We want to build a driverless hybrid tractor for wine growers and vegetable growers who can't find drivers, about 20 a year. It has to run between two vine rows, no wider than 1.6 m there. It must also straddle a row or bed 0.6 m wide and 0.9 m high, or 1.3 m high when it is raised. Headlands are tight, so keep it under 4.3 m long. The soil packs down easily, so aim for 2.9 t ready to work.

It must take the growers' own implements. At the back that means a category 2 three-point hitch with the lower balls 870 mm apart. It carries 700 kg with its centre 0.6 m behind the balls, and lifts 600 mm. Electric implements plug in at 96 V and 160 A. Hydraulic ones use half-inch ISO 7241-A couplers and want 20 L/min. Tools on 2-inch square bars also hang under the machine: 200 kg a side with 250 mm of lift, and a fixed one of 50 kg near each front wheel. It should do 8 km/h between plots, work on 15% slopes, and get through a 10-hour day without refuelling, in dust, mud, rain and 40 °C sun.

Nobody is on board, so people come first. It has to see someone near it and creep. If it still touches them while creeping, it must stop within 200 mm. Anyone standing beside it needs a stop button within reach at each corner, and the supervisor needs one by radio. Growers will service it in their own yard, so normal wear parts should come off with hand tools.

# The design

**What the rows and the hitch ask for**

Two widths set the layout: 1.6 m overall between rows, and a clear tunnel of 0.6 m when straddling. The hardest load case is 700 kg on the hitch, 0.6 m behind the balls, on a slope. I estimate 3330 kg all up, with the centre of mass 830 mm ahead of the rear axle and 1150 mm high. The wheelbase is 2150 mm.

**Two halves that slide together**

Wheel, drive, leg and covers take about 555 mm on each side. A fixed machine would need 600 + 2 × 555 = 1710 mm, which is too wide between rows. Wheels on four separate slides would solve that, but all four would have to move in step. Instead the tractor is split lengthwise into two side frames joined by two telescopic cross tubes, with one 63 mm cylinder. The front track runs from 1100 to 1700 mm.

The inner tubes are 127 × 12.7 mm and the outer ones 165 × 7.9 mm. At full width the wheel plane is 812 mm from the bush. If one tube took a whole laden rear tyre (1610 kg), it would see 15.8 kN × 0.812 m = 12.8 kNm. Over a section modulus of 119 cm³ that is 108 MPa. A scrub at full height adds 9.5 kN × 1.9 m = 18 kNm, which makes 260 MPa in all, against 355 MPa yield. The two acetal bearings are then 345 mm apart and carry 105 and 90 kN, about 10 MPa. The cylinder pulls 31 kN. Dragging one half sideways at a friction of 0.6 takes about 10 kN at the ground. Friction in the bearings adds to that, so the track is best changed while rolling.

**Legs behind, arms in front**

The rear wheels hang on square legs that slide in columns, with 500 mm of travel. Swinging arms would also lift the frame, but they would move the axle and the hitch. The lower links sit on the legs, so their height over the ground doesn't change with the frame. Each 139.7 mm leg has two rings of acetal pads 410 mm apart. In a scrub at 0.6 friction the moment at the lower pads is 9.5 kN × 1.33 m + 15.8 kN × 0.242 m = 16.5 kNm, about 105 MPa through the pad holes. The height cylinder gives 45 kN for 15.8 kN of tyre load.

A column like that over each front wheel would stand about 2 m high beside the forward sensors. Box arms do the job lower down, and a levelling rod keeps each steering head upright. Nose-down on 15%, unladen, each front wheel carries about 770 kg: 7.5 kN × 1.36 m = 10.2 kNm at the arm. The cylinder gives 10.5 kNm rated and 13.1 kNm peak. At the longest of the hand-set wheelbases the need rises to about 11 kNm, or 12 kNm with all the tools underneath, which is inside the peak only, and by under a tenth on estimated masses. The front wheels' loads must be weighed before release; if they are higher, the cylinder needs a larger bore.

**Driving and steering without shafts or tie rods**

A shaft or tie rod would have to follow both the track and the height. Hydraulic wheel motors would need 16 kW × 600 / 180 bar = 53 L/min, twice the pump I want. So each rear wheel has an 8 kW electric motor and a 120:1 hub. On 15% with the load, and 8% rolling resistance, the pair needs 4030 kg × 9.81 × 0.228 × 0.568 m = 5.1 kNm, and it has 5.4 kNm rated. At 42 rpm the tractor does 9 km/h.

Each front wheel has its own worm drive and turns 90 degrees each way. Turning on the spot takes about 0.6 × 7.5 kN × 63 mm = 0.28 kNm, against 0.6 kNm rated. The spindle runs in two taper roller bearings set by shims.

**Power for peaks, fuel for the day**

Traction (16 kW), the implement socket (15 kW) and the pump (7.5 kW) can add up to 39 kW. An engine for that sum would idle most of the day. An 18.5 kW diesel generator feeds the 96 V bus at 160 A, and 14.4 kWh of battery covers the peaks. At full power the engine burns about 5.5 L/h, so 72 L lasts 13 hours. A fan blows 0.55 m³/s through the cooler and out of the left side, which carries 21 kW at a rise of 33 K.

**Keeping the nose down**

The hitch load's lever behind the axle is 1.47 m at most, with the links level. The moment left for the front wheels is 3330 × 0.83 − 700 × 1.47 = 1735 kg·m, or 810 kg over the wheelbase, a fifth of the total. Ten 12 kg plates on each steering head are part of that. Without them the share falls to about 13% on the level, too little to steer on a slope. The battery stands far forward for the same reason. Going up 15% still takes off 4030 × 0.15 × 1.15 = 695 kg·m, which leaves 480 kg, or 12%. Whether it steers with that has to be tested, and if not, it needs more front ballast.

**Touching a person**

Radars slow the tractor to 0.8 km/h near people. Each front fairing slides back 200 mm on roller guides, and a spring holds its steel bar in front of an inductive safety switch. A rubber edge would be simpler, but it would have to cover the whole height of the fairing and give 200 mm. Stop buttons stand behind each rear wheel and each fairing, and there is a radio stop.

**Making twenty a year**

Castings and pressings can't repay their tools at this volume. The structure is S355 plate and tube: laser-cut, sawn, welded and painted. Plates are flat where possible, so one cut piece serves both hands. Pins are turned and ground 42CrMo4. The side shells and nose pod are ASA formed over simple moulds, which need draft and round corners. The fairings are hollow, so they are rotomoulded in HDPE. The roof is 1.9 mm aluminium sheet. Odd corner pieces are printed in PA12. Over the antennas the covers are plastic.

Wheel drives, steering drives, cylinders, engine, battery modules, most electronics and wheels are bought.

**Lines, assembly and service**

Cables and hoses between the halves hang in a loop under the roof. The wheel motor's cables loop behind the leg, and the head's cables run inside the arm. Rubber trim lines the larger cable openings in the plates.

The frames are welded first, then slid together. Legs, arms and heads follow, each built up as a unit. The power units drop in from above, then come the cabinets, and the covers go on last. The arms, heads and lower links swing in dry bushes, which need no grease. Cabinet doors and covers come off with screws.

**Check against the brief**

The changes that are still needed, as named below, aren't in the model that follows yet. The touch edges, the map of what the radars can't see, the weighing of the front wheels' loads and the front tyres hold up its release.

- Width between rows: met, 1.45 m over the exhaust tip and the fairing, wheels straight, and 1.51 m at the narrowest track that suits an implement.
- Straddling: met. The gap is 0.71 m between the hitch bars with an implement on. Height is 1.03 m lowered and 1.53 m raised.
- Length: met, 3.82 m with the links up, 4.04 m with them level on the longest wheelbase.
- Mass: missed, about 3330 kg against 2900. The sliding frame and the ballast cost most of it. The buyer must say whether the soil can take that, since even without the 240 kg of plates it is 3090 kg.
- Hitch: met for 680 mm of lift, and for the 870 mm spacing at set tracks from 1160 to 1680 mm. Each link needs 3.5 kN × 0.65 m = 2.3 kNm and has 4.5 kNm. The track is locked while an implement is on.
- Implement power: 96 V and 160 A are met as a peak. Over a day the whole machine must average under 15 kW.
- Oil: met, 25 L/min.
- Tools underneath: met, 300 mm of lift and 4.3 kN a side. The fixed holder's stress is about 110 MPa.
- Speed: met, 9 km/h.
- 15% slope: not shown yet in the lower 200 mm of height. The hitch load alone needs 5.1 of the 5.4 kNm rated, on a guessed rolling resistance, which has to be measured. With all the tools underneath as well, the need rises to 5.8 kNm, which is inside the peak only. How long the motors can climb like that without overheating must be worked out; if it is too short, they need a higher rated torque. Missed above 200 mm with a hitch load, where I limit it to 5 degrees and 0.8 km/h in reverse. A 1.3 m crop needs 270 mm, so the limit must move up to there; how much more front ballast that takes has to be worked out, and it adds to the mass and to the front tyres' load. Only the rear wheels brake, so it also runs downhill at 5 km/h at most beyond 5 degrees.
- Ten hours: met, 13 by calculation.
- 40 °C, dust, mud and rain: to be tested.
- Stopping after a touch: on the fairings, estimated at 35 mm on the level and 145 mm down 10 degrees of grass, to be tested. Missed at the nose pod between them, at the sides and behind, where nothing senses a touch and only the radars protect people. Pressure-sensitive edges on the nose pod, ahead of each rear wheel, at the tail and behind the implement must open the stop circuit, give more than 145 mm, leave the radars and camera clear, and keep the bare tractor within 4.3 m. Edges along the sides have only 45 mm each before it is 1.6 m wide, so near people it must turn slowly enough to stop within that, which has to be tested.
- Seeing people and creeping: not shown. Five radars look ahead, sideways and back, but what the fairings and an implement hide from them has to be mapped, and any gap that could hide a person needs another radar.
- Stop buttons and radio stop: met, with a button at each corner, 1.1 to 1.6 m above the ground.
- Yard service: met for wheels, filters and pins, for the leg pads with the frame on stands, and for the track's slide bushes with both side frames on stands. Whole rings would come out only with the two frames pulled apart, so each slide bush is sawn in two and its wiper ring is split. The track must be set to its widest first, since the inner tube has 600 mm free there but only 7 mm at the narrowest. With four screws out they then slide 80 mm along it and come off. Missed for the rest: pressed bushes need a drift, and the steering and front wheel bearings need a press. A screw puller must come with each machine to replace both; whether it moves the bearings has to be tested.

One more weak spot: 770 kg nose-down, about 840 kg at full height and about 890 kg with all the tools underneath, is over the front tyre's 750 kg rating. The low speed should cover that, but the tyre supplier must confirm it at 9 km/h, since with the tools the tyre is overloaded even below 5 degrees, where the downhill limit doesn't act. Failing that, the front wheels need a tyre and rim rated for the full load.

design.py (build123d, millimetres) builds the pieces and their assembly, and ends with product, the parts list, where each made piece names the folder of its shop programs. Its other words: bodies: what moves as one, the first standing still; joins: how the copies of a body hold; joints: a tree, each at 0 in the pose drawn; stops: copies that meet at the end of a range; loops: pins that close a linkage; couples: gears, screws, belts and cables; rolls: how it runs on the floor; springs: their two ends; cables: drawn only; order: each copy with the way it comes from, and how far; show: about six seconds of the product at work; along: threaded on before the wire is fixed; carries: the load of its use; yearly: how many are made in a year; spec: the ratings, loads, sizes and flows of such a product; drives: what moves each axis; tools: tool points with their payload. Part 1 of 7:

FILE: design.py
"""Driverless hybrid vineyard tractor. x is its left, -y its front. Handed pieces are drawn for the left side."""
import math
from collections import defaultdict, namedtuple
from dataclasses import dataclass, field, replace
from functools import cache

from build123d import *


# ---- Stock and fits
T2, T3, T5, T6, T8, T10, T13, T16, T19 = 1.9, 3.04, 4.76, 6.35, 7.94, 9.53, 12.7, 15.88, 19.05
CLEAR = {3: 3.4, 4: 4.5, 5: 5.5, 6: 6.6, 8: 9, 10: 11, 12: 13.5, 14: 15.5, 16: 17.5, 18: 19}
PITCH = {3: 0.5, 4: 0.7, 5: 0.8, 6: 1, 8: 1.25, 10: 1.5, 12: 1.75, 14: 2, 16: 2}
PIN_PLAY, END_PLAY, PIN_FLOAT, PIN_UNDER, WELD_FIT, TIGHT, BALL_TIGHT, KEY_FIT = 0.3, 0.8, 1, 0.05, 0.15, 0.025, 0.012, 0.03
Tube = namedtuple("Tube", "w h wall r")
Pipe = namedtuple("Pipe", "d wall")
Flat = namedtuple("Flat", "w h")
Clevis = namedtuple("Clevis", "pin gap plate radius half")  # a pin through two lugs, and the lugs' outline
Ram = namedtuple("Ram", "bore rod tube stroke closed clevis base piston gland fork")
Tyre = namedtuple("Tyre", "radius width seat bead bulge lugs lug_h lug_w")
Disc = namedtuple("Disc", "face thick pilot circle bolts thread")
Taper = namedtuple("Taper", "bore outer width cone cup roller rollers")
HEAVY, LIGHT = Clevis(30, 36, T16, 35, 50), Clevis(25, T19 + 1, T13, 30, 40)
LUG_REACH, RAM_NECK = 85, 50
EYE_BUSH = (LIGHT.pin + 0.05, 28, 19)  # dry plastic bushes in the level links and the lower links' ears, in holes bored to H7
WASHERS = {4: (4.3, 12, 1), 6: (6.4, 25, 1.5), 10: (10.5, 30, 2.5), 12: (13, 37, 3), 16: (17, 50, 3)}
LOCK_WASHER, DOOR_WASHER = (10.5, 16, 1), (6.4, 12, 1.6)

# ---- Side frames and track slide
COLUMN, COLUMN_X, COLUMN_Z = Tube(177.8, 177.8, 12.7, 25.4), 520, (830, 1850)
AXLE_Y, WHEEL_X = 90, 762
WALL_X, WALL_GAP = COLUMN_X + COLUMN.w / 2, 160
ARM_X, FLANK_X = WALL_X + T13 + WALL_GAP / 2, WALL_X + 2 * T13 + WALL_GAP
SILL_Z, WALL_TOP, FRAME_FRONT, FRAME_REAR, BULKHEAD_Y, BULKHEAD_FOOT = 1220, 1567, -1010, 740, -570, 600
DECK_Z, LUG_Y = WALL_TOP + T10, BULKHEAD_Y - LUG_REACH
WALL = [(-860, 640, 60), (-760, BULKHEAD_FOOT - 10, 60), (-545, BULKHEAD_FOOT - 10, 15), (-545, 1120, 80), (-440, SILL_Z, 80), (FRAME_REAR, SILL_Z, 0), (FRAME_REAR, WALL_TOP, 0),
        (FRAME_FRONT, WALL_TOP, 0), (FRAME_FRONT, 1340, 40), (-860, 1180, 80)]
WALL_WINDOW, ACCESS_HOLE, RAM_HOLE, CABLE_HOLE = (320, 210, 50, (-310, 1400)), 60, 135, 90
SIDE_WINDOWS, BEAM_WINDOW = [(90, 130, 40, (-65, 1350)), (200, 240, 40, (575, 1400))], (260, 210, 50, (40, 1400))
DECK_WINDOWS = [(100, 380, 30, (ARM_X, -530)), (110, 220, 30, (ARM_X, 190))]
CROSS_YS, CROSS_Z = (-850, 300), 1450
OUTER_TUBE, INNER_TUBE, OUTER_TUBE_X, INNER_TUBE_END, COLLAR = Pipe(165.1, 7.938), Pipe(127, 12.7), (-190, 850), 417, 220
BUSH_LENGTH, BUSH_FLANGE, BUSH_SCREW, SLIDE_PLAY = 80, 12, 40, 0.8
WIPER, TUBE_CAP = (INNER_TUBE.d, 137, 7), (20, 12, 2.5)  # the cap's skirt, dome and wall
COLLAR_BOLTS = (193, 6)
PISTON_SKIRT, PISTON_CROWN, PISTON_VENT, PISTON_CIRCLE, PISTON_PLAY = 70, 15, 32, 70, 1.4
TRACK = (-200, 400)
TRACK_RAM = Ram(63, 35, 75, TRACK[1] - TRACK[0], 2 * ARM_X - TRACK[1], HEAVY, 70, 50, 67, False)
DECK_XS, BAY_XS, BAY_YS, SILENCER_Y, SUPPLY_YS, SENSOR_Y, MAST = (650, 760), (640, 720), (-790, -180), -960, (40, 340), 520, (700, 650)  # tapped for the units on the decks
# The battery is two modules of 50 L in parallel, far forward on the right, one each side of the roof post
BATTERY_X, BATTERY_HEIGHT, BATTERY_XS, BATTERY_YS, BATTERY_STEP, SHELF_FRONT = (475, 716), 455, (600, 690), (-1405, -895), 615, -1425
DECK_CABLES, SILL_CABLES, HOSE_SLOT, HOSE_SLOT_X, HOSE_Z = (705, -70), (ARM_X, 500), (36, 110, 18), 51, 1295
EARTH_X, EARTH_YS, EARTH_LUG = 815, (-20, 380), 27
MAST_D, MAST_LENGTH, ANTENNA_THREAD = 25.4, 525, (15.875, 2.309)  # 5/8-11 UNC antenna stud
STOP_AT, STOP_HOLES, REAR_BAND_X, REAR_BAND_Z = (575, 1160), 45, (455, 870), (1100, SILL_Z)
TAIL_LAMP, TAIL_LAMP_AT, TAIL_LAMP_SCREW = (240, 80, 30), (748, STOP_AT[1]), 95
REAR_RADAR, SIDE_RADAR = (700, 1330), (-60, 1490)  # they look through the tail caps and the shells
SERVICE_AT = (497, STOP_AT[1])  # key switch on the left, mains inlet on the right
POST, POST_TOP, POST_HOLES = Tube(50.8, 50.8, 4.76, 9.5), 2120, (2055, 2095)
STANDOFF_D, STANDOFF_THREAD = 25.4, 20
STAY_Z, STAY_HEIGHT, STAY_SCREWS = 1674, 40, (120, 340)

# ---- Cradle on the cross tubes
CRADLE_X, CRADLE_WIDTH, TRAY_Z, TRAY_Y = 205, 450, 1185, (-1865, 400)
FLOOR_Z, MOUNT_X = TRAY_Z + T10, 150
BEAM = [(-1830, FLOOR_Z, 0), (270, FLOOR_Z, 0), (TRAY_Y[1], 1340, 20), (TRAY_Y[1], 1700, 20), (240, 1700, 20), (170, 1560, 40), (-720, 1560, 40), (-790, 1700, 20), (-910, 1700, 20), (-1000, 1380, 100),
        (-1200, 1290, 200), (-1830, 1260, 20)]
ENGINE_YS, TANK_YS, PUMP_YS, POD_BOLTS = (-1620, -1120), (-560, -175), (-135, 190), [(x, -1825) for x in (-90, -30, 30, 90)]
ENGINE_MOUNT, MOUNT_THREAD, ENGINE_FOOT, CRANK_Z, FUEL_TOP, ENGINE_EARTH = 50, 10, 9.5, 1420, 600, (130, -975)
OIL_TOP, PUMP_AT, PUMP_CIRCLE, VALVE_BANK, VALVE_BOLTS = 350, (-90, 28), 170, ((55, 160), (-110, 120)), [(x, y) for x in (42, 173) for y in (-30, 90)]
TRAY_WINDOWS = [(240, 300, 40, (0, sum(TANK_YS) / 2)), (240, 180, 40, (0, -10))]  # the tanks close them
HITCH_X, HITCH_TOP, HITCH_Y = 185, 1880, CROSS_YS[1] + OUTER_TUBE.d / 2
COUPLERS, COUPLER_THREAD = [(x, z) for x in (225, 295) for z in (1225, 1305)], (18, 1.5)  # half-inch couplers, ISO 7241-A
SOCKET_AT, SOCKET_HOLES = (260, 1640), 50
FILLER_AT, FILLER_HOLE, FILLER_D, FILLER_RISE, FILLER_LENGTH, FILLER_SPIGOT = (250, 1800), 64, 50, 20, 210, (20, 555)  # the diesel goes in at the tail, and to a spigot on the tank
TOP_CLEVIS, TOP_LINK_BALL, TOP_LINK_EYE, TOP_LINK_NECK, TOP_LINK_SHANK = Clevis(25.5, 52, T13, 32, 40), (25.7, 51), 34, 110, 28
TOP_RAM = Ram(50, 30, 60, 380, 650, TOP_CLEVIS, 15, 35, 35, False)  # the category 2 top link is a cylinder, which makes up for the legs' height
TOP_LINK_X, TOP_PIN, TOP_TOE, TRAY_HOSES, CLIP_STANDOFF, CLIP_BASE, CLIP_SEAT = 120, (250, 1110), 125, (340, 290), 32, 12, 5
# The mast's plane moves with the track, from x = -100 to 200. The link is pinned in the nearer of two clevises and runs 10 degrees askew at most; the tray ends ahead of them
TOP_CLEVIS_XS, TOP_NOTCH = (TOP_LINK_X, CRADLE_X - CRADLE_WIDTH / 2 + T6 + TOP_CLEVIS.plate + TOP_CLEVIS.gap / 2), TOP_PIN[0] - TOP_CLEVIS.radius

# ---- Cooling and exhaust
# The fan draws the bay's air from the open tunnel, and blows 0.55 m3/s through the cores and a sealed duct out of the left vent: 21 kW at a rise of 33 K, against 200 Pa.
CORE_X, PACK_HEIGHT, PACK_RIM, PACK_SEAL, FAN_D = (678, 753), 440, 14, (4, 5.5), 400  # the seal's foam, squeezed and free
DUCT_YS, DUCT_SCREWS = (-775, 20), [(-520, 1618), (-250, 1985), (-735, 1850)]
DOWNPIPE, DOWNPIPE_BEND, DOWNPIPE_RISE, DOWNPIPE_LAGGING = Pipe(44.45, 1.6), 70, 45, 80  # lagged from the manifold to the silencer; the flanges' gaskets are not drawn
MANIFOLD_PORT, BELLOWS, PIPE_FLANGE, PIPE_BOLT = (150, -1295, 1680), (35, 130, 150), (130, 64, 20), 50  # the bellows: its jacket from and to, and its length
SILENCER_INLET = (sum(DECK_XS) / 2, -1190, DECK_Z + 240)

# ---- Rear legs, wheel drives and lifts
LEG, LEG_TOP, PAD_ZS, PAD_D, PAD_SPIGOT = Tube(139.7, 139.7, 9.525, 19), 1790, (1330, 1740), 88.9, 25
HEIGHT = (-50, 450)
HEIGHT_RAM = Ram(63, 35, 75, HEIGHT[1] - HEIGHT[0], 800, HEAVY, 70, 50, 67, False)
SOLE_Z, SOLE_FRONT, GUARD_X, GUARD_HALF, GUARD_FOOT, GUSSET_Z = 700, -150, 368, 160, 420, 1280
SOLE_TOP, HUB_PLATE_X, HUB_X = SOLE_Z + T19, COLUMN_X + LEG.w / 2, COLUMN_X + LEG.w / 2 + T19
REAR_TYRE, REAR_DISC = Tyre(568, 236, 355.6, 203, 120, 21, 33, 34), Disc(18, 10, 221, 275, 8, 18)  # 9.5 R28 on a W8 rim; eight M18 x 1.5 on 275, pilot 221
AXLE_Z = REAR_TYRE.radius
HUB_PILOT, HUB_FLANGE, HUB_END, HUB_RATIO, MOTOR_D, MOTOR_LENGTH, ROTOR_D, SHAFT_D, COVER_CIRCLE = 190, (305, 20), 288, 120, 186, 175, 108, 28, 120
HUB_BEARING, HUB_SEATS = Taper(90, 160, 32.5, 30, 26, 16.4, 21), (72.5, 107.5)  # 30218
STATOR_D, MOTOR_FINS = 156, (6, 10, 11, 12)  # grooves: width, depth, pitch, count
LEG_FAN, LEG_FAN_HOLE, LEG_FAN_SCREWS, GUARD_SLOTS, GUARD_SLOT = (120, 38), 114, 105, range(-110, 41, 25), (150, 12)  # a fan blows down each leg, over the motor and out of the guard's floor
SOLE_CABLES, SOLE_CABLE_HOLE = (443, 203), 50
LINK_PIVOT, LINK_LENGTH, LINK_ANGLE, LINK_HEIGHT, LINK_EAR, LIFT_TOP, LIFT = (310, 500), 650, 35, 80, (260, 45), (310, 1187), (-58, 6)
LINK_BOSS_X, LINK_ROOT, LINK_BRACE, LINK_FLANGE, LINK_BOLTS = COLUMN_X - 30, 52, (95, 68), (160, 90, 12), (-45, 45)  # boss and brace carry the side load and the offset ball's pull
BRACE_DROP, LINK_FIXTURE = 18, [(140, 0), (400, 0)]  # the brace passes under the flange's bolt; two screws hold the blade while its ear is bored
# Each ball stands on a bar that bolts on in four places, either way round, so that the balls stand 870 apart at any working track; the track is locked while an implement is on
HITCH_BAR, HITCH_BAR_HOLES, HITCH_BAR_SET, HITCH_BAR_END = Flat(31.75, 88.9), (-50, 40, 85, 130, 175, 220), 85, 28
LINK_BALL, BALL_SHANK = (28.7, 45), 75  # category 2 lower link; the balls' swivel is no joint here
LINK_END, BALL_X = LINK_LENGTH - BALL_SHANK - T19 - HITCH_BAR.w, COLUMN_X - HITCH_BAR_SET
LIFT_RAM = Ram(50, 25, 60, 285, 510, LIGHT, 22, 40, 45, True)  # it floats for implements on a roller or depth wheels

# ---- Tool lifts
TOOL_GUIDE, TOOL_POST, TOOL_SOCKET = Tube(101.6, 101.6, 5.9, 8), Tube(76.2, 76.2, 6.35, 12.7), Tube(63.5, 63.5, 5.9, 8)  # the socket takes a 2 inch tool bar
TOOL_X, TOOL_Y, GUIDE_Z, TOOL_POST_Z, TOOL_FOOT_WIDTH = WALL_X - TOOL_GUIDE.w / 2, -800, (600, 1130), (500, 1330), 100
TOOL_PAD_ZS, TOOL_PAD_D = (1000, 635), 50.8
TOOL_RAM = Ram(40, 25, 50, 300, 500, LIGHT, 20, 35, 40, False)
TOOL_BAR_Z = TOOL_POST_Z[0] - T19 - TOOL_SOCKET.h / 2

# ---- Front arms; stations run forward along the arm from its pivot
ARM_PIVOT, ARM_LENGTH, ARM_DROOP, ARM = (-700, 1040), 1380, 9.7, (-4.5, 20)
TRUNNION = (ARM_PIVOT[0] - ARM_LENGTH * math.cos(math.radians(ARM_DROOP)), ARM_PIVOT[1] - ARM_LENGTH * math.sin(math.radians(ARM_DROOP)))
PIVOT, BOSS_D, PIVOT_BUSH = Clevis(40, WALL_GAP, T13, 65, 100), 69.85, (44, 26, 53, 2)  # bush: outside, length, flange, wall
BOSS_LENGTH = WALL_GAP - 2 * PIVOT_BUSH[3] - END_PLAY
SLEEVE, SLEEVE_AT, INNER_ARM, INNER_ARM_AT = Tube(114.3, 203.2, 5.9, 10), (75, 590), Tube(88.9, 177.8, 7.938, 16), (190, 1060)
ARM_SHIM, ARM_SHIM_UP = (400, 40), 50  # strips on the inner arm, dressed to suit its sleeve; the bolts clamp on the middle ones
SHIM_MIDDLE = INNER_ARM_AT[0] + ARM_SHIM[0] / 2
HOLDER_AT, HOLDER_FLANGE, HOLDER_BOLTS = (670, -235), (160, 150, 15), [(u, v) for u in (-58, 58) for v in (-53, 53)]  # for a tool between the wheels
ARM_HOLES, ARM_BOLTS, ARM_LUG_AT, ROOT_LENGTH = range(220, 1000, 100), (320, 520), 535, 260
ARM_GUSSET, ARM_GUSSET_UP, ARM_WINDOW, ARM_WINDOW_UP = 100, 66, (60, 64, 14), 42
FORK_TUBE, FORK_TUBE_UP, FORK_TIE, FORK_TIE_AT = Tube(101.6, 101.6, 5.9, 8), -45, 31.75, (ARM_LENGTH - 82, -52)  # they join the fork's cheeks against the wheel's side load, under the head's swing
ARM_RAM, RAM_PIVOT = Ram(63, 35, 75, 160, 420, HEAVY, 28, 50, 60, False), (LUG_Y, 680)
CAP_D, CAP_CIRCLE, CAP_SCREWS = 82.55, 66, 6
COVER_AT, COVER_SCREWS, COVER_STANDOFF = (370, 850), [(400, -50), (565, 55)], 54
LEVEL_TUBE, LEVEL_TUBE_END, LEVEL_ROD, LEVEL_ROD_START, LEVEL_HOLES, EYE_REACH = Tube(44.45, 44.45, 5.9, 8), 620, 31.75, 300, range(280, 600, 100), 70
LEVEL_BOLTS = LEVEL_HOLES[1:3]  # with the arm's bolts they set the wheelbase, 100 each way; that setting is no joint here

# ---- Steering heads and front wheels; x, and y on the head's plates, are measured from the steering axis
HEAD_X, STEER_Y, STEER, HEAD_TOP, HEAD_PLATE = 750, TRUNNION[0], (-90, 90), 975, (230, -210, 70, 170, 205)  # width, front and rear; width and end of its tongue
HEAD_SIDE_FOOT = (-55, 15)  # the rear edge clears the fork's tie at full height
LEVEL_PIVOT, LEVEL_PIN = (LUG_Y, 1254), (STEER_Y + 154, HEAD_TOP + LUG_REACH)  # the head stands upright as drawn and at full height
LEVEL_LENGTH = math.dist(LEVEL_PIVOT, LEVEL_PIN)
HOUSING_D, HOUSING_FOOT, HOUSING_BORE, STUB_BOSS = 127, 738, 88, 25.4
CAGE_RELIEF = (100, 60)  # across and high over the lower cup: it clears the cage, and bares a ledge of the cup for a drift from above
YOKE = Clevis(PIVOT.pin, HOUSING_D + 2 * (STUB_BOSS + PIVOT_BUSH[3]) + END_PLAY, T13, 65, 100)
FOOT_BEARING, STEER_BEARING, STEER_SEATS, SEAL = Taper(70, 110, 25, 25, 19, 9.5, 26), Taper(55, 100, 22.75, 21, 18, 10.6, 20), (780, 951), (85, 12)  # 32014 below, 30211 above
SPINDLE_SPIGOT, SPINDLE_WAIST, SPINDLE_FILLET, SPINDLE_END, SPINDLE_TOP, SPINDLE_THREAD, KEY, KEY_Z = 70, 64, 1.5, 50, 1090, (55, 2, 993), (14, 9, 90, 5.5), 1042
SPINDLE_SEATS = (FOOT_BEARING.bore + TIGHT, STEER_BEARING.bore - TIGHT)  # the lower cone is pressed on; the upper one slides, and the nut clamps it on shims that set the preload
CONE_SHIM = (STEER_BEARING.bore + 0.1, 68, 2)  # DIN 988
CONE_SHIM_Z = STEER_SEATS[1] + STEER_BEARING.width - STEER_BEARING.cone - CONE_SHIM[2]
THREAD_FOOT, THREAD_RELIEF = STEER_SEATS[1] + STEER_BEARING.width - 1, (52, 4.15)
WORM_X, WORM_Z, WORM_D, WORM_RATIO, GEAR_TOP, GEAR_BOLTS = 85, 1040, 40, 62, 1098, [(x, y) for x in (-95, 95) for y in (-50, 50)]
FORK_HALF, FORK_TOP, FORK_LENGTH, FORK_BEND, CROWN = 105, 670, 360, 40, (130, 340, 30)
FORK_COVER, FORK_COVER_SCREWS = [(-54, 268, 50), (54, 268, 50), (172, 453, 92), (172, 625, 12), (-172, 625, 12), (-172, 453, 92)], [(u, v) for w, v in ((150, 600), (70, 340)) for u in (-w, w)]
# Front ballast for the rear hitch: ten plates on an arm of each head, inside the fairing and behind its stroke; the work lamp's lead hangs between the two stacks
WEIGHT = [(-2676, 570, 12), (-2652, 570, 12), (-2440, 922, 30), (-2440, 1070, 15), (-2676, 1070, 15)]
WEIGHT_ARM = [(-2280, 845, 200), (-2440, 830, 200), (-2660, 640, 20), (-2660, 890, 20), (-2480, 890, 60)]
WEIGHT_PLATES, WEIGHT_BOLTS, WEIGHT_BOLT = 5, [(-2625, 730), (-2545, 850)], (240, 57)  # plates a side; the bolt's length and thread
CROWN_Z = FORK_TOP + 2 * T19
FRONT_TYRE, FRONT_DISC = Tyre(315, 165, 177.8, 127, 45, 26, 12, 30), Disc(20, 6, 94, 140, 5, 14)  # five M14 on 140, pilot 94
WHEEL_BEARING, BEARING_BALL, BEARING_SEAT, AXLE_BAR, AXLE_THREAD = (35, 72, 17), 11.1, 55, 44.45, 32  # 6207
CARRIER_X, CARRIER_BOLTS, LAMP_PLATE_Y, LAMP_PLATE = 32, [(x, STEER_Y + y) for x in (-70, 0) for y in (-185, -135)], -2820, (200, 124, 20)
FRONT_STOP, STOP_BRACKET_X = (-1760, 1165), 40  # it faces outward, in the open behind the fairing
WORK_LAMP, LAMP_SCREW_X = (154, 92, 55), 55

# ---- Bumpers: each fairing slides back on two roller guides, and a spring holds its rear bar against a switch
# Only the rear wheels brake, so its slope limit is 10 degrees, and over 5 degrees, as the inertial unit reads them, it runs downhill at 5 km/h at most.
# The radars slow it to 0.8 km/h near a person; from that speed it stands within 35 mm of the touch on the level, and 145 mm down 10 degrees of grass.
BUMPER_STROKE, GUIDE_AT, GUIDE_RAIL, GUIDE_WEB, GUIDE_HOLES = 200, (-2600, 1180), (500, 43, 21), 4.5, (12, 250, 488)  # rail: length, height, depth
SLIDER_AT, SLIDER, SLIDER_HOLES, SLIDER_THREAD = 130, (210, 37), (-70, 0, 70), 14  # its middle along the rail; its length, and its face over the rail's back
SPRING_WIRE, SPRING_D, SPRING_COILS, SPRING_FREE, SPRING_ANCHOR = 4, 44, 46, 256, (-2575, 1150)
SWITCH, SWITCH_GAP, SWITCH_SCREWS, CARRIER_TOP, CARRIER_TAB = (26, 40, 10), 1.5, [(-8, -32), (8, -32)], 1207, 1250

# ---- Cabinets
CABINET, CABINET_AT, DOOR_FLANGE, DOOR_FRAME = (325, 700, 250), (572.5, 1600), 35, 22
CABINET_BOLTS, DOOR_SCREWS = [(u, v) for u in (-130, 130) for v in (-315, -90)], [(u, v) for u in (-130, 130) for v in (-341, 341)]
GASKET, FAN_HOLE, FAN_V = (7, 2.4), 92, 250  # the door squeezes its gasket to the height of its washers; fan and outlet are in the door, out of the rain
STRIP, STRIP_AT, STRIP_SCREWS = (130, 280, 30), (462, 1650), [(u, v) for u in (-52, 52) for v in (-120, 0, 120)]  # fused 24 V terminals on the rear wall
GROMMET_US, GROMMET_DEPTH, GROMMET = (-95, 0, 95), 165, (70, 62, 82)
SHELVES, WIDE_HOLES, NARROW_HOLES, NARROW_AT, FLANGE = (-200, 10, 165, 280, -95), 125, 55, 72, 6
UNIT_SIZES = {"Inverter": (WIDE_HOLES, 165, 95, 8), "Navigation computer": (WIDE_HOLES, 150, 75, 12), "Vehicle controller": (NARROW_HOLES, 110, 50), "Safety controller": (NARROW_HOLES, 100, 90),
              "Contactor": (NARROW_HOLES, 75, 80), "Fuse box": (WIDE_HOLES, 90, 70), "Steering fuse": (NARROW_HOLES, 30, 40),
              "Output board": (60, 80, 22)}  # half the hole pitch, height, depth, fins
BOARD, BOARD_HOLES, BOARD_RISE = (120, 80, 1.6), [(u, v) for u in (-55, 55) for v in (-35, 35)], 10
BOARD_LOADS, BOARD_TERMINALS = ("work", "fan", "red", "white", "blue"), (-42.5, 17, 33, 2.54)  # inlet, pitch, both rows, switch inputs
# ---- Bodywork. Outlines are corners (u, v, radius), counter-clockwise.
SHELL_WALL = 5.6
SHELL_EDGE_X, LEAD_HOLE, SKIN_PLAY, BOND_LINE = 577, 10, 0.5, 0.16
PANEL_SLEEVE, SLEEVE_HOLE, FLOATING_HOLE = (6.4, 10.06, SHELL_WALL + SKIN_PLAY), 10, 18  # screws clamp on sleeves; behind the cheek, the shell slides on them as it warms
# y, height at the roof, shoulder crease x z, side crease x z, waist x, skirt x
SHELL_ROWS = [(-1900, 1880, 655, 1868, 722, 1818, 722, 640), (-1600, 2062, 690, 2038, 808, 1940, 812, 720), (-1300, 2162, 715, 2140, 864, 2028, 874, 770),
              (-1000, 2202, 725, 2182, 885, 2076, 903, 790), (-700, 2212, 730, 2194, 888, 2098, 908, 792), (-300, 2203, 730, 2188, 888, 2108, 908, 792),
              (300, 2177, 730, 2166, 888, 2112, 908, 792), (900, 2152, 730, 2144, 888, 2110, 908, 792)]
SHELL_FRONT_Y = -1825
SHELL_RIDGE, CHEEK_RIDGE, BAY_RIDGE, SHELL_VALLEY, CHEEK_VALLEY = 24, 16, 20, 26, 20  # blends
SHELL_SEAM_Y, SHELL_LOW_Z, TAIL_LOW_Z = 590, 966, 1255  # tail and foot are bonded on, since the router takes 2500 x 1250
SEAM_STRAP, SEAM_STRAP_FOOT, SEAM_STRAP_DROP, SEAM_STRAP_WALL = 80, 1480, 1.7, 3  # bonded behind the tail's seam, and of the shell's plastic, since it passes over the antenna
FOOT_TONGUE, FOOT_TONGUE_Y = (160, 50, 4), -780  # it laps behind the shell: length, lap, thickness
WAIST_Z, SKIRT_Z = 1560, 780
TAIL = ((750, 800, 1300), (0.04, 1, 0.085))  # a point and the normal of the tail, and of its bevel
TAIL_BEVEL = ((895, 752, 1300), (1.1, 1, 0.085))
TAIL_BAND = [(700, 1660, 0), (790, 1805, 30), (783, 1900, 30), (670, 2030, 0)]
CHEEK_BEND = (775, -1600)  # x, y: where the cheek turns in toward the nose
CHEEK_SIDE_ANGLE, CHEEK_NOSE_ANGLE, CHEEK_BEND_R = 8, 45, 20
CHEEK_SCOOP = [(-2100, 1450, 0), (-1215, 1450, 0), (-1165, 1926, 140), (-1440, 1940, 350), (-2100, 1760, 0)]
BAY_X, BAY_STEP = 796, 75
BAY_SCOOP = [(-2100, 500, 0), (-725, 500, 0), (-1183, 1582, 60), (-2100, 1755, 0)]
VENT_X = 872
VENT_SCOOP = [(-540, 1640, 20), (365, 1574, 14), (-65, 2022, 20), (-420, 1962, 900), (-780, 1825, 16)]
VENT_MESH = [(-530, 1662, 8), (135, 1782, 8), (-85, 1998, 8), (-420, 1943, 800), (-742, 1822, 8)]
VENT_WINDOW = [(-570, 1707, 20), (-440, 1690, 20), (10, 1772, 20), (10, 1888, 20), (-55, 1952, 20), (-200, 1967, 20), (-420, 1930, 700), (-680, 1832, 20), (-680, 1790, 20)]
VENT_SCREWS = [(-522, 1682), (92, 1792), (-94, 1978), (-702, 1818)]
FLARE_X, FLARE_KNEE_Z, FLARE_KNEE_R, FLARE_TUCK = 906, 1315, 1200, 5
FLARE = [(-560, 700, 0), (780, 700, 0), (560, 1440, 80), (-290, 1480, 690)]
FLARE_SCREWS = [(100, 1390), (480, 1395)]
BAY_CUT = [(-1900, 930, 0), (-925, 930, 0), (-1238, 1545, 35), (-1600, 1592, 20), (-1900, 1520, 0)]
ARCH_CUT = [(-415, 930, 0), (640, 930, 0), (640, 1211, 0), (470, 1355, 40), (-225, 1368, 560)]
SHELL_FOOT = [(-884, 850, 20), (-566, SHELL_LOW_Z - 8, 0), (-566, SHELL_LOW_Z - BOND_LINE / 2, 0), (-943, SHELL_LOW_Z - BOND_LINE / 2, 0)]
EXHAUST, EXHAUST_HOLE, EXHAUST_PIPE, PIPE_SCREW = (-1000, 1980), 96, 45, (820, 31)
LAGGING_D, LAGGING_X, SHIELD_D, SHIELD_RIVETS = 74, (838, 897), 120, 96  # air passes between the shield and the shell
VENT_FRAME_X, VENT_SLOT = VENT_X - SHELL_WALL - SKIN_PLAY, (56, 8, 59, 10.2)  # slot and pitch; the mesh is slotted sheet
CHEEK_NOSE = [(-182, 1658, 4), (-8, 1652, 0), (3, 1652, 0), (3, 1868, 0), (-8, 1868, 0), (-224, 1752, 4)]  # along each facet from the bend, and up
CHEEK_SIDE = [(-3, 1652, 0), (8, 1652, 0), (406, 1603, 6), (443, 1910, 150), (165, 1917, 350), (8, 1868, 0), (-3, 1868, 0)]
STATUS_LAMP, STATUS_AT, STATUS_EAR = (168, 66, 20), (-111, 1724), (14, 2)
STATUS_SCREWS = [(u, v) for u in (-46, 46) for v in (-43, 43)]
REAR_LAMP_X, REAR_LAMP_Z, REAR_LAMP_RISE, REAR_LAMP_LEAD = (740, 872), (1822, 1884), 14, (800, 1853)
REAR_LAMP_GROOVE = 3  # two of them part the lens into three bars

ROOF_GAP = T3  # the left panel lies so far under the hood, which slides on it on a glide strip
ROOF_DROP, GLIDE_STRIP, GLIDE_STRIP_Y = T2 + ROOF_GAP, (72, 97, 2.5), (-1300, 600)
ROOF_LINE = [(-2112, 1700, 0), (-2100, 1742, 20), (-1480, 2168, 1300), (-760, 2232, 4500), (640, 2163, 30), (735, 2085, 30), (750, 1965, 0)]
ROOF_EDGE_X, ROOF_LAP_X, ROOF_SEAM_X, ROOF_STRIP_X, HOOD_LAP = 573, -140, 100, 519, 15
PLUG_XS, PLUG_Y, PLUG_HOLE = {"left": 359, "right": -472}, -1360, 50
WING_X, WING_Y, WING_WALL, WING_DRAFT, WING_RUN = 505, -1828, 3.5, 50, 333
WING_PLAN, WING_EDGE = [(420, 0, 0), (592, 0, 70), (707, 420, 0), (420, 420, 0)], [(-2200, 1651), (WING_Y, 1857), (WING_Y, 2100), (-2200, 2100)]
RAIL_X, RAIL, RAIL_END = 547, Tube(50.8, 31.75, 3.2, 8), 230
RIB_X, RIB_DEPTH = 546, 70
GLIDE_XS, GLIDE_UP, GLIDE_D = (-485, 82), 17, 6
BAR_Y, BAR_RISE, BAR_FOOT_X, BAR_END, BAR_MOUTH, BAR_ROD_END = -1724, 76, 462, 551, -40, 240
BAR_TUBE, BAR_ROD, BAR_POST, BAR_POST_LENGTH = Pipe(31.75, 3), Pipe(25.4, 3), Pipe(25.4, 3), 54
FOOT_D, FOOT_SPAN, FOOT_SCREW, FOOT_SLOT, FOOT_BRACKET, FOOT_BRACKET_UNDER = 19.05, (-28, 28), 13, 23, (445, 60), 7  # the foot's ends and its screw are measured from the post's lower end
LIDAR_X, LIDAR_TILT, LIDAR_AHEAD, LIDAR_RISE, LIDAR, LIDAR_SCREWS, LIDAR_LEAD = 55, 20, 88, 32, (85, 73), 25, (511, BAR_Y + 40)

POD_WALL, POD_TOP, POD_FOOT, POD_REAR = 4.7, 1745, 1235, -1400
# z, front y, ridge half-width, crease half-width, crease y, half-width at the rear
POD_ROWS = [(1210, -1880, 174, 262, -1818, 282), (1275, -1912, 190, 292, -1847, 311), (1350, -1931, 201, 310, -1865, 330), (1450, -1945, 210, 321, -1876, 341),
            (1610, -1957, 217, 329, -1886, 349), (1770, -1963, 220, 332, -1890, 352)]
POD_SCOOP = [(-150, 1305, 45), (150, 1305, 45), (185, 1900, 45), (-185, 1900, 45)]
POD_FLOOR = (-1926, 1650, 5.5)  # y at a height, lean
POD_BOND, POD_BOND_AT = (38, 400, 2), (100, -125)  # two elastic beads let the pod grow on its steel bracket
CAMERA_WINDOW = [(-78, 1588, 42), (78, 1588, 42), (78, 1715, 10), (-78, 1715, 10)]
CAMERA_Z, CAMERA_BODY, CAMERA_SCREWS = 1646, 44, 25
RADAR, RADAR_DROP, RADAR_WINDOW = (55, 90, 35), 195, (70, 70, 8)  # it looks through the pod's plastic

FAIRING_WALL, FAIRING_HALF, FAIRING_FLARE, FAIRING_RIDGE, FAIRING_END = 5, 150, 166, 20, 12
FAIRING_LINE = [(-2915, 470, 12), (-2715, 470, 14), (-2385, 1028, 90), (-1885, 1212, 14), (-1950, 1311, 12), (-2530, 1440, 1000), (-2888, 1262, 25), (-2942, 790, 2000)]
# x, then the bevel's corners: tail z, crown y z, brow y z, chest y, toe y
FAIRING_ROWS = [(60, 1292, -2545, 1480, -2935, 1268, -2972, -2925), (160, 1238, -2495, 1364, -2806, 1260, -2880, -2864)]
FAIRING_BAND = [(-2845, 300, 0), (-1700, 300, 0), (-1700, 1303, 0), (-2401, 1046, 110)]
FAIRING_RIB, FAIRING_RIB_X, FAIRING_RIB_WIDTH = [(-2800, 1230, 0), (-1990, 1230, 0), (-1990, 1312, 0), (-2510, 1456, 780), (-2800, 1292, 0)], 60, 12
INSERT = [(-30, 800, 4), (30, 800, 4), (55, 1098, 4), (-55, 1098, 4)]
INSERT_Y, INSERT_STUDS = -2898, [(0, 840), (0, 1060)]
LAMP_Z, LAMP_WINDOW = 1176, (186, 112, 20)
SLOT_X, SLOT_ZS, SLOT_SIZE = 101, (948, 775, 606), (22, 105, 10)
SLOT_SCREEN = [(-112, 535, 10), (112, 535, 10), (108, 1008, 10), (20, 1080, 10), (-20, 1080, 10), (-108, 1008, 10)]
FAIRING_SCREWS = [(-2560, 1228), (-2190, 1228)]
FAIRING_MOUTH, FAIRING_DRAW = [(-149, -605, 12), (149, -605, 12), (149, 470, 12), (-149, 470, 12)], 45
SIDE_PANEL = [(-2712, 520, 8), (-2450, 750, 500), (-2150, 870, 900), (-1835, 940, 15), (-1897, 1192, 10), (-2160, 1255, 20), (-2590, 1255, 25), (-2590, 800, 100)]


# ---- Outlines and tapered bodies
def bends(corners, closed=True):
    """For each corner: where its arc starts, its middle, where it ends, and the signed turn in degrees."""
    out = []
    for k, (u, v, r) in enumerate(corners):
        here = Vector(u, v)
        if not closed and k in (0, len(corners) - 1):
            out.append((here, here, here, 0))
            continue
        a, b = (here - Vector(corners[k - 1][:2])).normalized(), (Vector(corners[(k + 1) % len(corners)][:2]) - here).normalized()
        turn = math.atan2(a.cross(b).Z, a.dot(b))
        run = r * abs(math.tan(turn / 2))
        out.append((here - a * run, here + (b - a).normalized() * r * (1 / math.cos(turn / 2) - 1) if r else here, here + b * run, math.degrees(turn)))
    return out


def outline(corners):
    """The face inside corners (u, v) or (u, v, radius)."""
    arcs = bends([(*c, 0)[:3] for c in corners])
    edges = []
    for (start, middle, end, _), following in zip(arcs, arcs[1:] + arcs[:1]):
        if (end - start).length > 1e-6:
            edges.append(Edge.make_three_point_arc(start, middle, end))
        if (following[0] - end).length > 1e-6:
            edges.append(Edge.make_line(end, following[0]))
    return Face(Wire(edges))


def rectangle(width, height, radius=0, at=(0, 0)):
    return [(at[0] + i * width / 2, at[1] + j * height / 2, radius) for i, j in ((-1, -1), (1, -1), (1, 1), (-1, 1))]


def normals(corners):
    return [Vector(b[1] - a[1], a[0] - b[0]).normalized() for a, b in zip(corners, [*corners[1:], corners[0]])]


def moved_out(corners, by):
    """Each corner moved so that the sides before and after it go outward by the pair by[k]."""
    ns, out = normals(corners), []
    for k, (u, v, r) in enumerate(corners):
        a, b, (p, q) = ns[k - 1], ns[k], by[k]
        cross = a.cross(b).Z
        out.append((u + (p * b.Y - q * a.Y) / cross, v + (q * a.X - p * b.X) / cross, r and max(r + math.copysign(1, cross) * (p + q) / 2, 1)))
    return out


def grown(corners, by):
    """The outline grown by one distance, or by one for each side."""
    by = by if isinstance(by, list) else [by] * len(corners)
    return moved_out(corners, [(by[k - 1], by[k]) for k in range(len(corners))])


def strip(line, low, high):
    """The outline of a band that lies from low to high on the left of an open line."""
    def beside(by):
        ns = normals(line)
        middle = moved_out(line, [(-by, -by)] * len(line))[1:-1]
        return [(line[0][0] - ns[0].X * by, line[0][1] - ns[0].Y * by, 0), *middle, (line[-1][0] - ns[-2].X * by, line[-1][1] - ns[-2].Y * by, 0)]
    return beside(low) + beside(high)[::-1]


def tapered(plane, corners, low, high, draft, grow=0):
    """A body from low to high over the plane, which widens upward by draft degrees (one, or one a side); grow thickens its sides."""
    drafts = [math.radians(d) for d in (draft if isinstance(draft, list) else [draft] * len(corners))]
    return Solid.make_loft([(plane.offset(h) * outline(grown(corners, [h * math.tan(d) + grow / math.cos(d) for d in drafts]))).outer_wire() for h in (low, high)], ruled=True)


def scoop(plane, corners, depth, draft, radius, grow):
    """A drafted recess that stands on the plane, with a rounded floor."""
    recess = tapered(plane, corners, -grow, depth, draft, grow)
    return recess.fillet(radius + grow, recess.faces().sort_by(Axis(plane.origin, plane.z_dir))[0].edges())


def prism(plane, corners, low, high):
    return Solid.extrude(plane.offset(low) * outline(corners), plane.z_dir * (high - low))


def row_at(rows, at):
    """The row at a station, on a smooth curve through the rows."""
    k = min(max(sum(r[0] <= at for r in rows) - 1, 0), len(rows) - 2)
    def slope(i, j):
        sides = [(rows[m + 1][j] - rows[m][j]) / (rows[m + 1][0] - rows[m][0]) for m in (i - 1, i) if 0 <= m < len(rows) - 1]
        return sides[0] if len(sides) == 1 else 2 * sides[0] * sides[1] / sum(sides) if sides[0] * sides[1] > 0 else 0
    h = rows[k + 1][0] - rows[k][0]
    t = (at - rows[k][0]) / h
    return [(1 + 2 * t) * (1 - t) ** 2 * rows[k][j] + t * (1 - t) ** 2 * h * slope(k, j) + t * t * (3 - 2 * t) * rows[k + 1][j] + t * t * (t - 1) * h * slope(k + 1, j) for j in range(1, len(rows[0]))]


def lofted(plane, rows, section, inset, count):
    """A smooth body through section(*row) along the plane's normal, its skin moved in by inset."""
    wires = []
    for k in range(count):
        at = rows[0][0] + (rows[-1][0] - rows[0][0]) * k / (count - 1)
        corners, ahead = section(*row_at(rows, at)), section(*row_at(rows, at + 1))
        ns = normals(corners)
        drift = [Vector(b[0] - a[0], b[1] - a[1]) for a, b in zip(corners, ahead)]
        by = [[-inset * math.hypot(1, n.dot(d)) for n in (ns[i - 1], ns[i])] for i, d in enumerate(drift)]
        wires.append((plane(at) * outline(moved_out(corners, by))).outer_wire())
    return Solid.make_loft(wires)


def along(start, angle, distance):
    return (start[0] + distance * math.cos(math.radians(angle)), start[1] + distance * math.sin(math.radians(angle)))


FRONT = Plane.XZ  # outlines (x, z); its normal points forward
SIDE = Plane.YZ  # outlines (y, z); its normal points to the left

UP = (Align.CENTER, Align.CENTER, Align.MIN)
DOWN = (Align.CENTER, Align.CENTER, Align.MAX)


def eye(radius, reach, half):
    """An outline that is round about the origin and widens to a base, reach below it."""
    lean = math.atan2(half, reach) - math.asin(radius / math.hypot(half, reach))
    return [(-half, -reach, 0), (half, -reach, 0), (0, radius / math.sin(lean), radius)]


def circle_of(diameter, count, at=(0, 0), start=0):
    return [along(at, start + 360 * k / count, diameter / 2) for k in range(count)]


def pierce(d, *points):
    """Round holes in the sketch that is being drawn."""
    with Locations(*points):
        Circle(d / 2, mode=Mode.SUBTRACT)


def bore(d, plane, *points, depth=None):
    """Round holes in the part that is being built, square to a plane."""
    with Locations(*(plane.location * Pos(*point) for point in points)):
        Hole(d / 2, depth)


def core_of(thread, pitch):
    """The stock drill for a thread."""
    return round(thread - pitch, 1) if thread - pitch < 13 else round(2 * (thread - pitch)) / 2


def tap_blind(thread, plane, depth, pitch=None):
    """A blind tapped hole at the plane's origin, with the core hole that runs on under it."""
    pitch = pitch or PITCH[thread]
    bore(thread, plane, (0, 0), depth=depth)
    bore(core_of(thread, pitch), plane, (0, 0), depth=depth + 3 * pitch)


def turned(*corners):
    """The half section of a round piece from corners (r, z) or (r, z, chamfer)."""
    points = []
    for k, (r, z, *size) in enumerate(corners):
        here, others = Vector(r, z), (corners[k - 1], corners[(k + 1) % len(corners)])
        points += [tuple(here + (Vector(other[:2]) - here).normalized() * size[0])[:2] for other in others] if size else [(r, z)]
    return FRONT * outline(points)


def hollow(tube):
    """The section of a square, oblong or round tube."""
    if isinstance(tube, Pipe):
        return Face(Wire.make_circle(tube.d / 2), [Wire.make_circle(tube.d / 2 - tube.wall)])
    outside = rectangle(tube.w, tube.h, tube.r)
    return Face(outline(outside).outer_wire(), [outline(grown(outside, -tube.wall)).outer_wire()])


def grip(clevis):
    return clevis.gap + 2 * clevis.plate


def heading(start, end):
    return math.degrees(math.atan2(end[1] - start[1], end[0] - start[0]))


def sloping(x, point, angle):
    """The plane at a point (y, z) whose v rises toward the rear at an angle, and whose u is x."""
    return Plane((x, *point), (1, 0, 0), (0, *along((0, 0), angle + 90, 1)))


LIFT_PIN = along(along(LINK_PIVOT, LINK_ANGLE, LINK_EAR[0]), LINK_ANGLE + 90, LINK_EAR[1])

# ---- Side shells
def shell_section(roof_z, shoulder_x, shoulder_z, side_x, side_z, waist_x, skirt_x):
    return [(500, SKIRT_Z, 0), (skirt_x, SKIRT_Z, 0), (waist_x, WAIST_Z, 2200), (side_x, side_z, 22), (shoulder_x, shoulder_z, 70), (500, roof_z + 5, 0)]


def cheek_plan(inward=0):
    """The cheek's floor seen from above."""
    x, y = CHEEK_BEND[0] - inward, CHEEK_BEND[1]
    nose, tail = along((x, y), -90 - CHEEK_NOSE_ANGLE, 600), along((x, y), 90 - CHEEK_SIDE_ANGLE, 1200)
    return [(*nose, 0), (x, y, CHEEK_BEND_R), (*tail, 0), (100, tail[1], 0), (100, nose[1], 0)]


def bay_plan():
    """The floor of the bay's recess, which is cut out but for a flange."""
    (nose, bend, *_), reach = cheek_plan(BAY_STEP), (BAY_X - CHEEK_BEND[0] + BAY_STEP) / math.tan(math.radians(CHEEK_SIDE_ANGLE))
    return [nose, bend, (BAY_X, bend[1] + reach, 1000), (BAY_X, -400, 0), (100, -400, 0), (100, nose[1], 0)]


def seam(joined, first, second):
    """The edges of a joined solid in which the skins of its two sources meet."""
    return [e for e in joined.edges() if all(source.shell().distance_to(e @ 0.5) < 0.01 for source in (first, second))]


def shell_flare(inset):
    """The raised band round the wheel arch."""
    foot = along((FLARE_X, FLARE_KNEE_Z), -90 - FLARE_TUCK, 700)
    crown = prism(FRONT, grown([(700, foot[1], 0), (*foot, 0), (FLARE_X, FLARE_KNEE_Z, FLARE_KNEE_R), (FLARE_X, 1700, 0), (700, 1700, 0)], -inset), -1100, 900)
    ramps = tapered(SIDE.offset(FLARE_X), FLARE, -120, 10, -50, -inset)
    flare = (crown & ramps).solid()
    return flare.fillet(SHELL_RIDGE - inset, [e for e in seam(flare, crown, ramps) if (e @ 0.5).Z > SKIRT_Z])

@cache
def shell_body(inset):
    """The side shell as a solid, its skin moved in by inset."""
    side, flare = lofted(lambda y: FRONT.offset(-y), SHELL_ROWS, shell_section, inset, 29), shell_flare(inset)
    body = (side + flare).solid().split(Plane.XY.offset(SHELL_FOOT[0][1] - 10), Keep.TOP).solid()
    body = body.fillet(SHELL_VALLEY + inset, seam(body, side, flare))
    tail, bevel = (Plane(point, z_dir=normal).offset(-inset) for point, normal in (TAIL, TAIL_BEVEL))
    side, band = body.split(tail, Keep.BOTTOM).solid(), tapered(SIDE.offset(882), TAIL_BAND, -350, -inset, -2, -inset)
    body = (side + band).solid().split(bevel, Keep.BOTTOM).solid()
    body = body.fillet(SHELL_VALLEY + inset, [e for e in seam(body, side, band) if abs((e % 0.5).X) > 0.9])
    recesses = [(scoop(SIDE.offset(VENT_X), VENT_SCOOP, 45, 50, SHELL_VALLEY, inset), SHELL_RIDGE)]
    for corners, plan, draft, ridge in ((CHEEK_SCOOP, cheek_plan(), [24, 24, 8, 8, 24], CHEEK_RIDGE), (BAY_SCOOP, bay_plan(), [3, 42, 24, 3], BAY_RIDGE)):
        floor = prism(Plane.XY, grown(plan, -inset), 200, 2400)
        recess = (tapered(SIDE.offset(800), corners, -260, 130, draft, inset) - floor).solid()
        foot = [e for e in recess.edges() if floor.distance_to(e @ 0.5) < 0.01 and e.bounding_box().max.Z > 1555 and (e @ 0.5).Y > SHELL_FRONT_Y - 25 and abs((e % 0.5).Z) < 0.999]
        recesses.append((recess.fillet(CHEEK_VALLEY + inset, foot), ridge))
    for recess, ridge in recesses:
        cut = (body - recess).solid()
        body = cut.fillet(ridge - inset, [e for e in seam(cut, body, recess) if e.bounding_box().max.Z > 1500 and (e @ 0.5).Y > SHELL_FRONT_Y - 25 and (e @ 0.5).X > SHELL_EDGE_X + 23])
    return body


def shell_within(corners):
    return (shell_body(0) & prism(SIDE, corners, SHELL_EDGE_X, 1000)) - shell_body(SHELL_WALL)


@cache
def shell_blank():
    """The side shell as it leaves the former."""
    return shell_within([(SHELL_FRONT_Y, SHELL_LOW_Z), (SHELL_SEAM_Y, SHELL_LOW_Z), (SHELL_SEAM_Y, 2300), (SHELL_FRONT_Y, 2300)])


def shell_cuts():
    return {"bay": BAY_CUT, "wheel arch": ARCH_CUT, "vent": VENT_WINDOW}


def facet(angle):
    """The plane of one of the cheek's two facets; u runs to the rear from the bend, v is z."""
    return Plane((*CHEEK_BEND, 0), (*along((0, 0), 90 - angle, 1), 0), (*along((0, 0), -angle, 1), 0))


def shell_screws():
    """Where screws and a lead pass the shell: its outer face there, the hole and the points."""
    return [(SIDE.offset(VENT_X), FLOATING_HOLE, VENT_SCREWS), (SIDE.offset(FLARE_X), FLOATING_HOLE, FLARE_SCREWS), (facet(CHEEK_SIDE_ANGLE), SLEEVE_HOLE, [(u, STAY_Z) for u in STAY_SCREWS]),
            (facet(CHEEK_NOSE_ANGLE), CLEAR[4], [(STATUS_AT[0] + u, STATUS_AT[1] + v) for u, v in STATUS_SCREWS]), (facet(CHEEK_NOSE_ANGLE), CLEAR[10], [STATUS_AT])]


@cache
def side_shell():
    with BuildPart() as shell:
        add(shell_blank())
        for cut in shell_cuts().values():
            add(prism(SIDE, cut, 500, 1000), mode=Mode.SUBTRACT)
        for plane, hole, points in shell_screws():
            bore(hole, plane, *points, depth=10)
    return shell.part


@cache
def make_side_shell_left():
    with BuildPart() as shell:
        add(side_shell())
        bore(EXHAUST_HOLE, SIDE.offset(VENT_X), EXHAUST, depth=40)
    return shell.part


@cache
def make_side_shell_right():
    with BuildPart() as shell:
        add(side_shell())
        mirror(about=SIDE, mode=Mode.REPLACE)
    return shell.part


@cache
def make_tail_cap_left():
    with BuildPart() as cap:
        add(shell_within([(SHELL_SEAM_Y + BOND_LINE, TAIL_LOW_Z), (900, TAIL_LOW_Z), (900, 2300), (SHELL_SEAM_Y + BOND_LINE, 2300)]))
        bore(LEAD_HOLE, FRONT, REAR_LAMP_LEAD)
    return cap.part


def tongue_plane():
    """Behind the skirt, at the foot's seam."""
    def skin(y, z):
        *_, waist_x, skirt_x = row_at(SHELL_ROWS, y)
        return Vector(skirt_x + (waist_x - skirt_x) * (z - SKIRT_Z) / (WAIST_Z - SKIRT_Z), y, z)
    front, rear = (skin(FOOT_TONGUE_Y + way * FOOT_TONGUE[0] / 2, SHELL_LOW_Z) for way in (-1, 1))
    up = skin(FOOT_TONGUE_Y, WAIST_Z) - skin(FOOT_TONGUE_Y, SKIRT_Z)
    return Plane((front + rear) / 2, rear - front, (rear - front).cross(up)).offset(-SHELL_WALL - BOND_LINE)


@cache
def make_shell_foot_left():
    length, lap, thick = FOOT_TONGUE
    with BuildPart() as foot:
        add(shell_within(SHELL_FOOT))
        add(prism(tongue_plane(), rectangle(length, lap - 2, at=(0, -lap / 2 - 1)), -thick, SHELL_WALL / 2))
        add(prism(tongue_plane(), [(-length / 2, -2, 0), (length / 2, -2, 0), (length / 2, lap, 10), (-length / 2, lap, 10)], -thick, 0))
    return foot.part


def make_seam_strap():
    _, skirt, waist, side, shoulder, roof = shell_section(*row_at(SHELL_ROWS, SHELL_SEAM_Y))
    line = [skirt, waist, (side[0], side[1] - SEAM_STRAP_DROP, 28), *((x, z - SEAM_STRAP_DROP, r) for x, z, r in (shoulder, roof))]
    with BuildPart() as strap:
        add(prism(FRONT, strip(line, SHELL_WALL + BOND_LINE, SHELL_WALL + BOND_LINE + SEAM_STRAP_WALL), -SEAM_STRAP / 2, SEAM_STRAP / 2))
        add(block((SHELL_EDGE_X + 30, 1000), (-SEAM_STRAP, SEAM_STRAP), (SEAM_STRAP_FOOT, 2300), 0), mode=Mode.INTERSECT)
    return strap.part


def other_hand(make):
    with BuildPart() as piece:
        add(make())
        mirror(about=SIDE, mode=Mode.REPLACE)
    return piece.part


def make_tail_cap_right():
    return other_hand(make_tail_cap_left)


def make_shell_foot_right():
    return other_hand(make_shell_foot_left)


def make_cheek_panel_left():
    nose, side = facet(CHEEK_NOSE_ANGLE), facet(CHEEK_SIDE_ANGLE)
    line = [(*along(CHEEK_BEND, 90 - CHEEK_SIDE_ANGLE, 500), 0), (*CHEEK_BEND, 2), (*along(CHEEK_BEND, -90 - CHEEK_NOSE_ANGLE, 400), 0)]
    with BuildPart() as panel:
        add(prism(Plane.XY, strip(line, 0, T2), 1500, 2000))
        add(prism(nose, CHEEK_NOSE, -5, 5) + prism(side, CHEEK_SIDE, -5, 5), mode=Mode.INTERSECT)
        for plane, hole, points in shell_screws()[2:]:
            bore(CLEAR[6] if hole == SLEEVE_HOLE else hole, plane, *points, depth=5)
    return panel.part


def make_cheek_panel_right():
    return other_hand(make_cheek_panel_left)


def make_vent_mesh():
    length, width, along_pitch, up_pitch = VENT_SLOT
    room, (y, z, _) = outline(grown(VENT_WINDOW, 3)), VENT_WINDOW[1]
    spots = [(y + (i + j % 2 / 2) * along_pitch, z + j * up_pitch) for i in range(-4, 8) for j in range(28)]
    with BuildPart() as mesh:
        with BuildSketch():
            add(outline(VENT_MESH))
            pierce(CLEAR[6], *VENT_SCREWS)
            with Locations(*(spot for spot in spots if all(room.is_inside((spot[0] + way * length / 2, spot[1], 0)) for way in (-1, 1)))):
                SlotOverall(length, width, mode=Mode.SUBTRACT)
        extrude(amount=T2 / 2, both=True)
    return mesh.part


# ---- Nose pod
def pod_section(front, ridge, crease, crease_y, rear):
    return [(-rear, POD_REAR + 50, 0), (-crease, crease_y, 30), (-ridge, front, 40), (ridge, front, 40), (crease, crease_y, 30), (rear, POD_REAR + 50, 0)]


def pod_floor():
    y, z, lean = POD_FLOOR
    return Plane(Plane((0, y, z), (1, 0, 0), (0, -1, -math.tan(math.radians(lean)))).from_local_coords((0, -z, 0)), (1, 0, 0), (0, -1, -math.tan(math.radians(lean))))


@cache
def pod_body(inset):
    return lofted(Plane.XY.offset, POD_ROWS, pod_section, inset, 29) - scoop(pod_floor(), POD_SCOOP, 60, 50, 12, inset)


@cache
def make_nose_pod():
    with BuildPart() as pod:
        add(pod_body(0))
        add(prism(SIDE, [(-2100, POD_FOOT), (POD_REAR, POD_FOOT), (POD_REAR, POD_TOP), (-2100, POD_TOP)], -400, 400), mode=Mode.INTERSECT)
        add(pod_body(POD_WALL), mode=Mode.SUBTRACT)
        add(prism(FRONT, CAMERA_WINDOW, 1850, 2000), mode=Mode.SUBTRACT)
    return pod.part


def camera_seat():
    """The pod bracket's front face, behind the middle of the camera."""
    return Plane(pod_floor().offset(-POD_WALL - POD_BOND[2]).location * Pos(0, CAMERA_Z))


def make_pod_bond():
    with BuildPart() as bead:
        Box(*POD_BOND, align=UP)
    return bead.part


def make_pod_bracket():
    seat = camera_seat()
    top, foot = (seat.from_local_coords((0, v)) for v in (85, (FLOOR_Z - seat.origin.Z) / seat.y_dir.Z))
    with BuildPart() as bracket:
        add(prism(SIDE, strip([(top.Y, top.Z, 0), (foot.Y, foot.Z, 2.5 * T6), (POD_BOLTS[0][1] + 25, FLOOR_Z, 0)], 0, T6), -120, 120))
        bore(CAMERA_BODY + 1, seat, (0, 0), depth=10)
        bore(4, seat, *(corner[:2] for corner in rectangle(2 * CAMERA_SCREWS, 2 * CAMERA_SCREWS)), depth=10)
        add(prism(seat, rectangle(*RADAR_WINDOW, (0, -RADAR_DROP)), -10, 5), mode=Mode.SUBTRACT)
        bore(6, seat, *((way * RADAR[0], -RADAR_DROP) for way in (-1, 1)), depth=10)
        bore(6, Plane.XY.offset(FLOOR_Z), *POD_BOLTS, depth=10)
    return bracket.part


# ---- Front fairings
def fairing_section(tail_z, crown_y, crown_z, brow_y, brow_z, chest_y, toe_y):
    return [(toe_y, 300, 0), (-1700, 300, 0), (-1700, tail_z, 0), (crown_y, crown_z, 950), (brow_y, brow_z, 25), (chest_y, 790, 2000)]


def creases(body):
    """The sharp edges of a solid."""
    normals = defaultdict(list)
    for face in body.faces():
        for edge in face.edges():
            normals[edge].append(face.normal_at(edge @ 0.5))
    return [edge for edge, pair in normals.items() if pair[0].get_angle(pair[-1]) > 10]
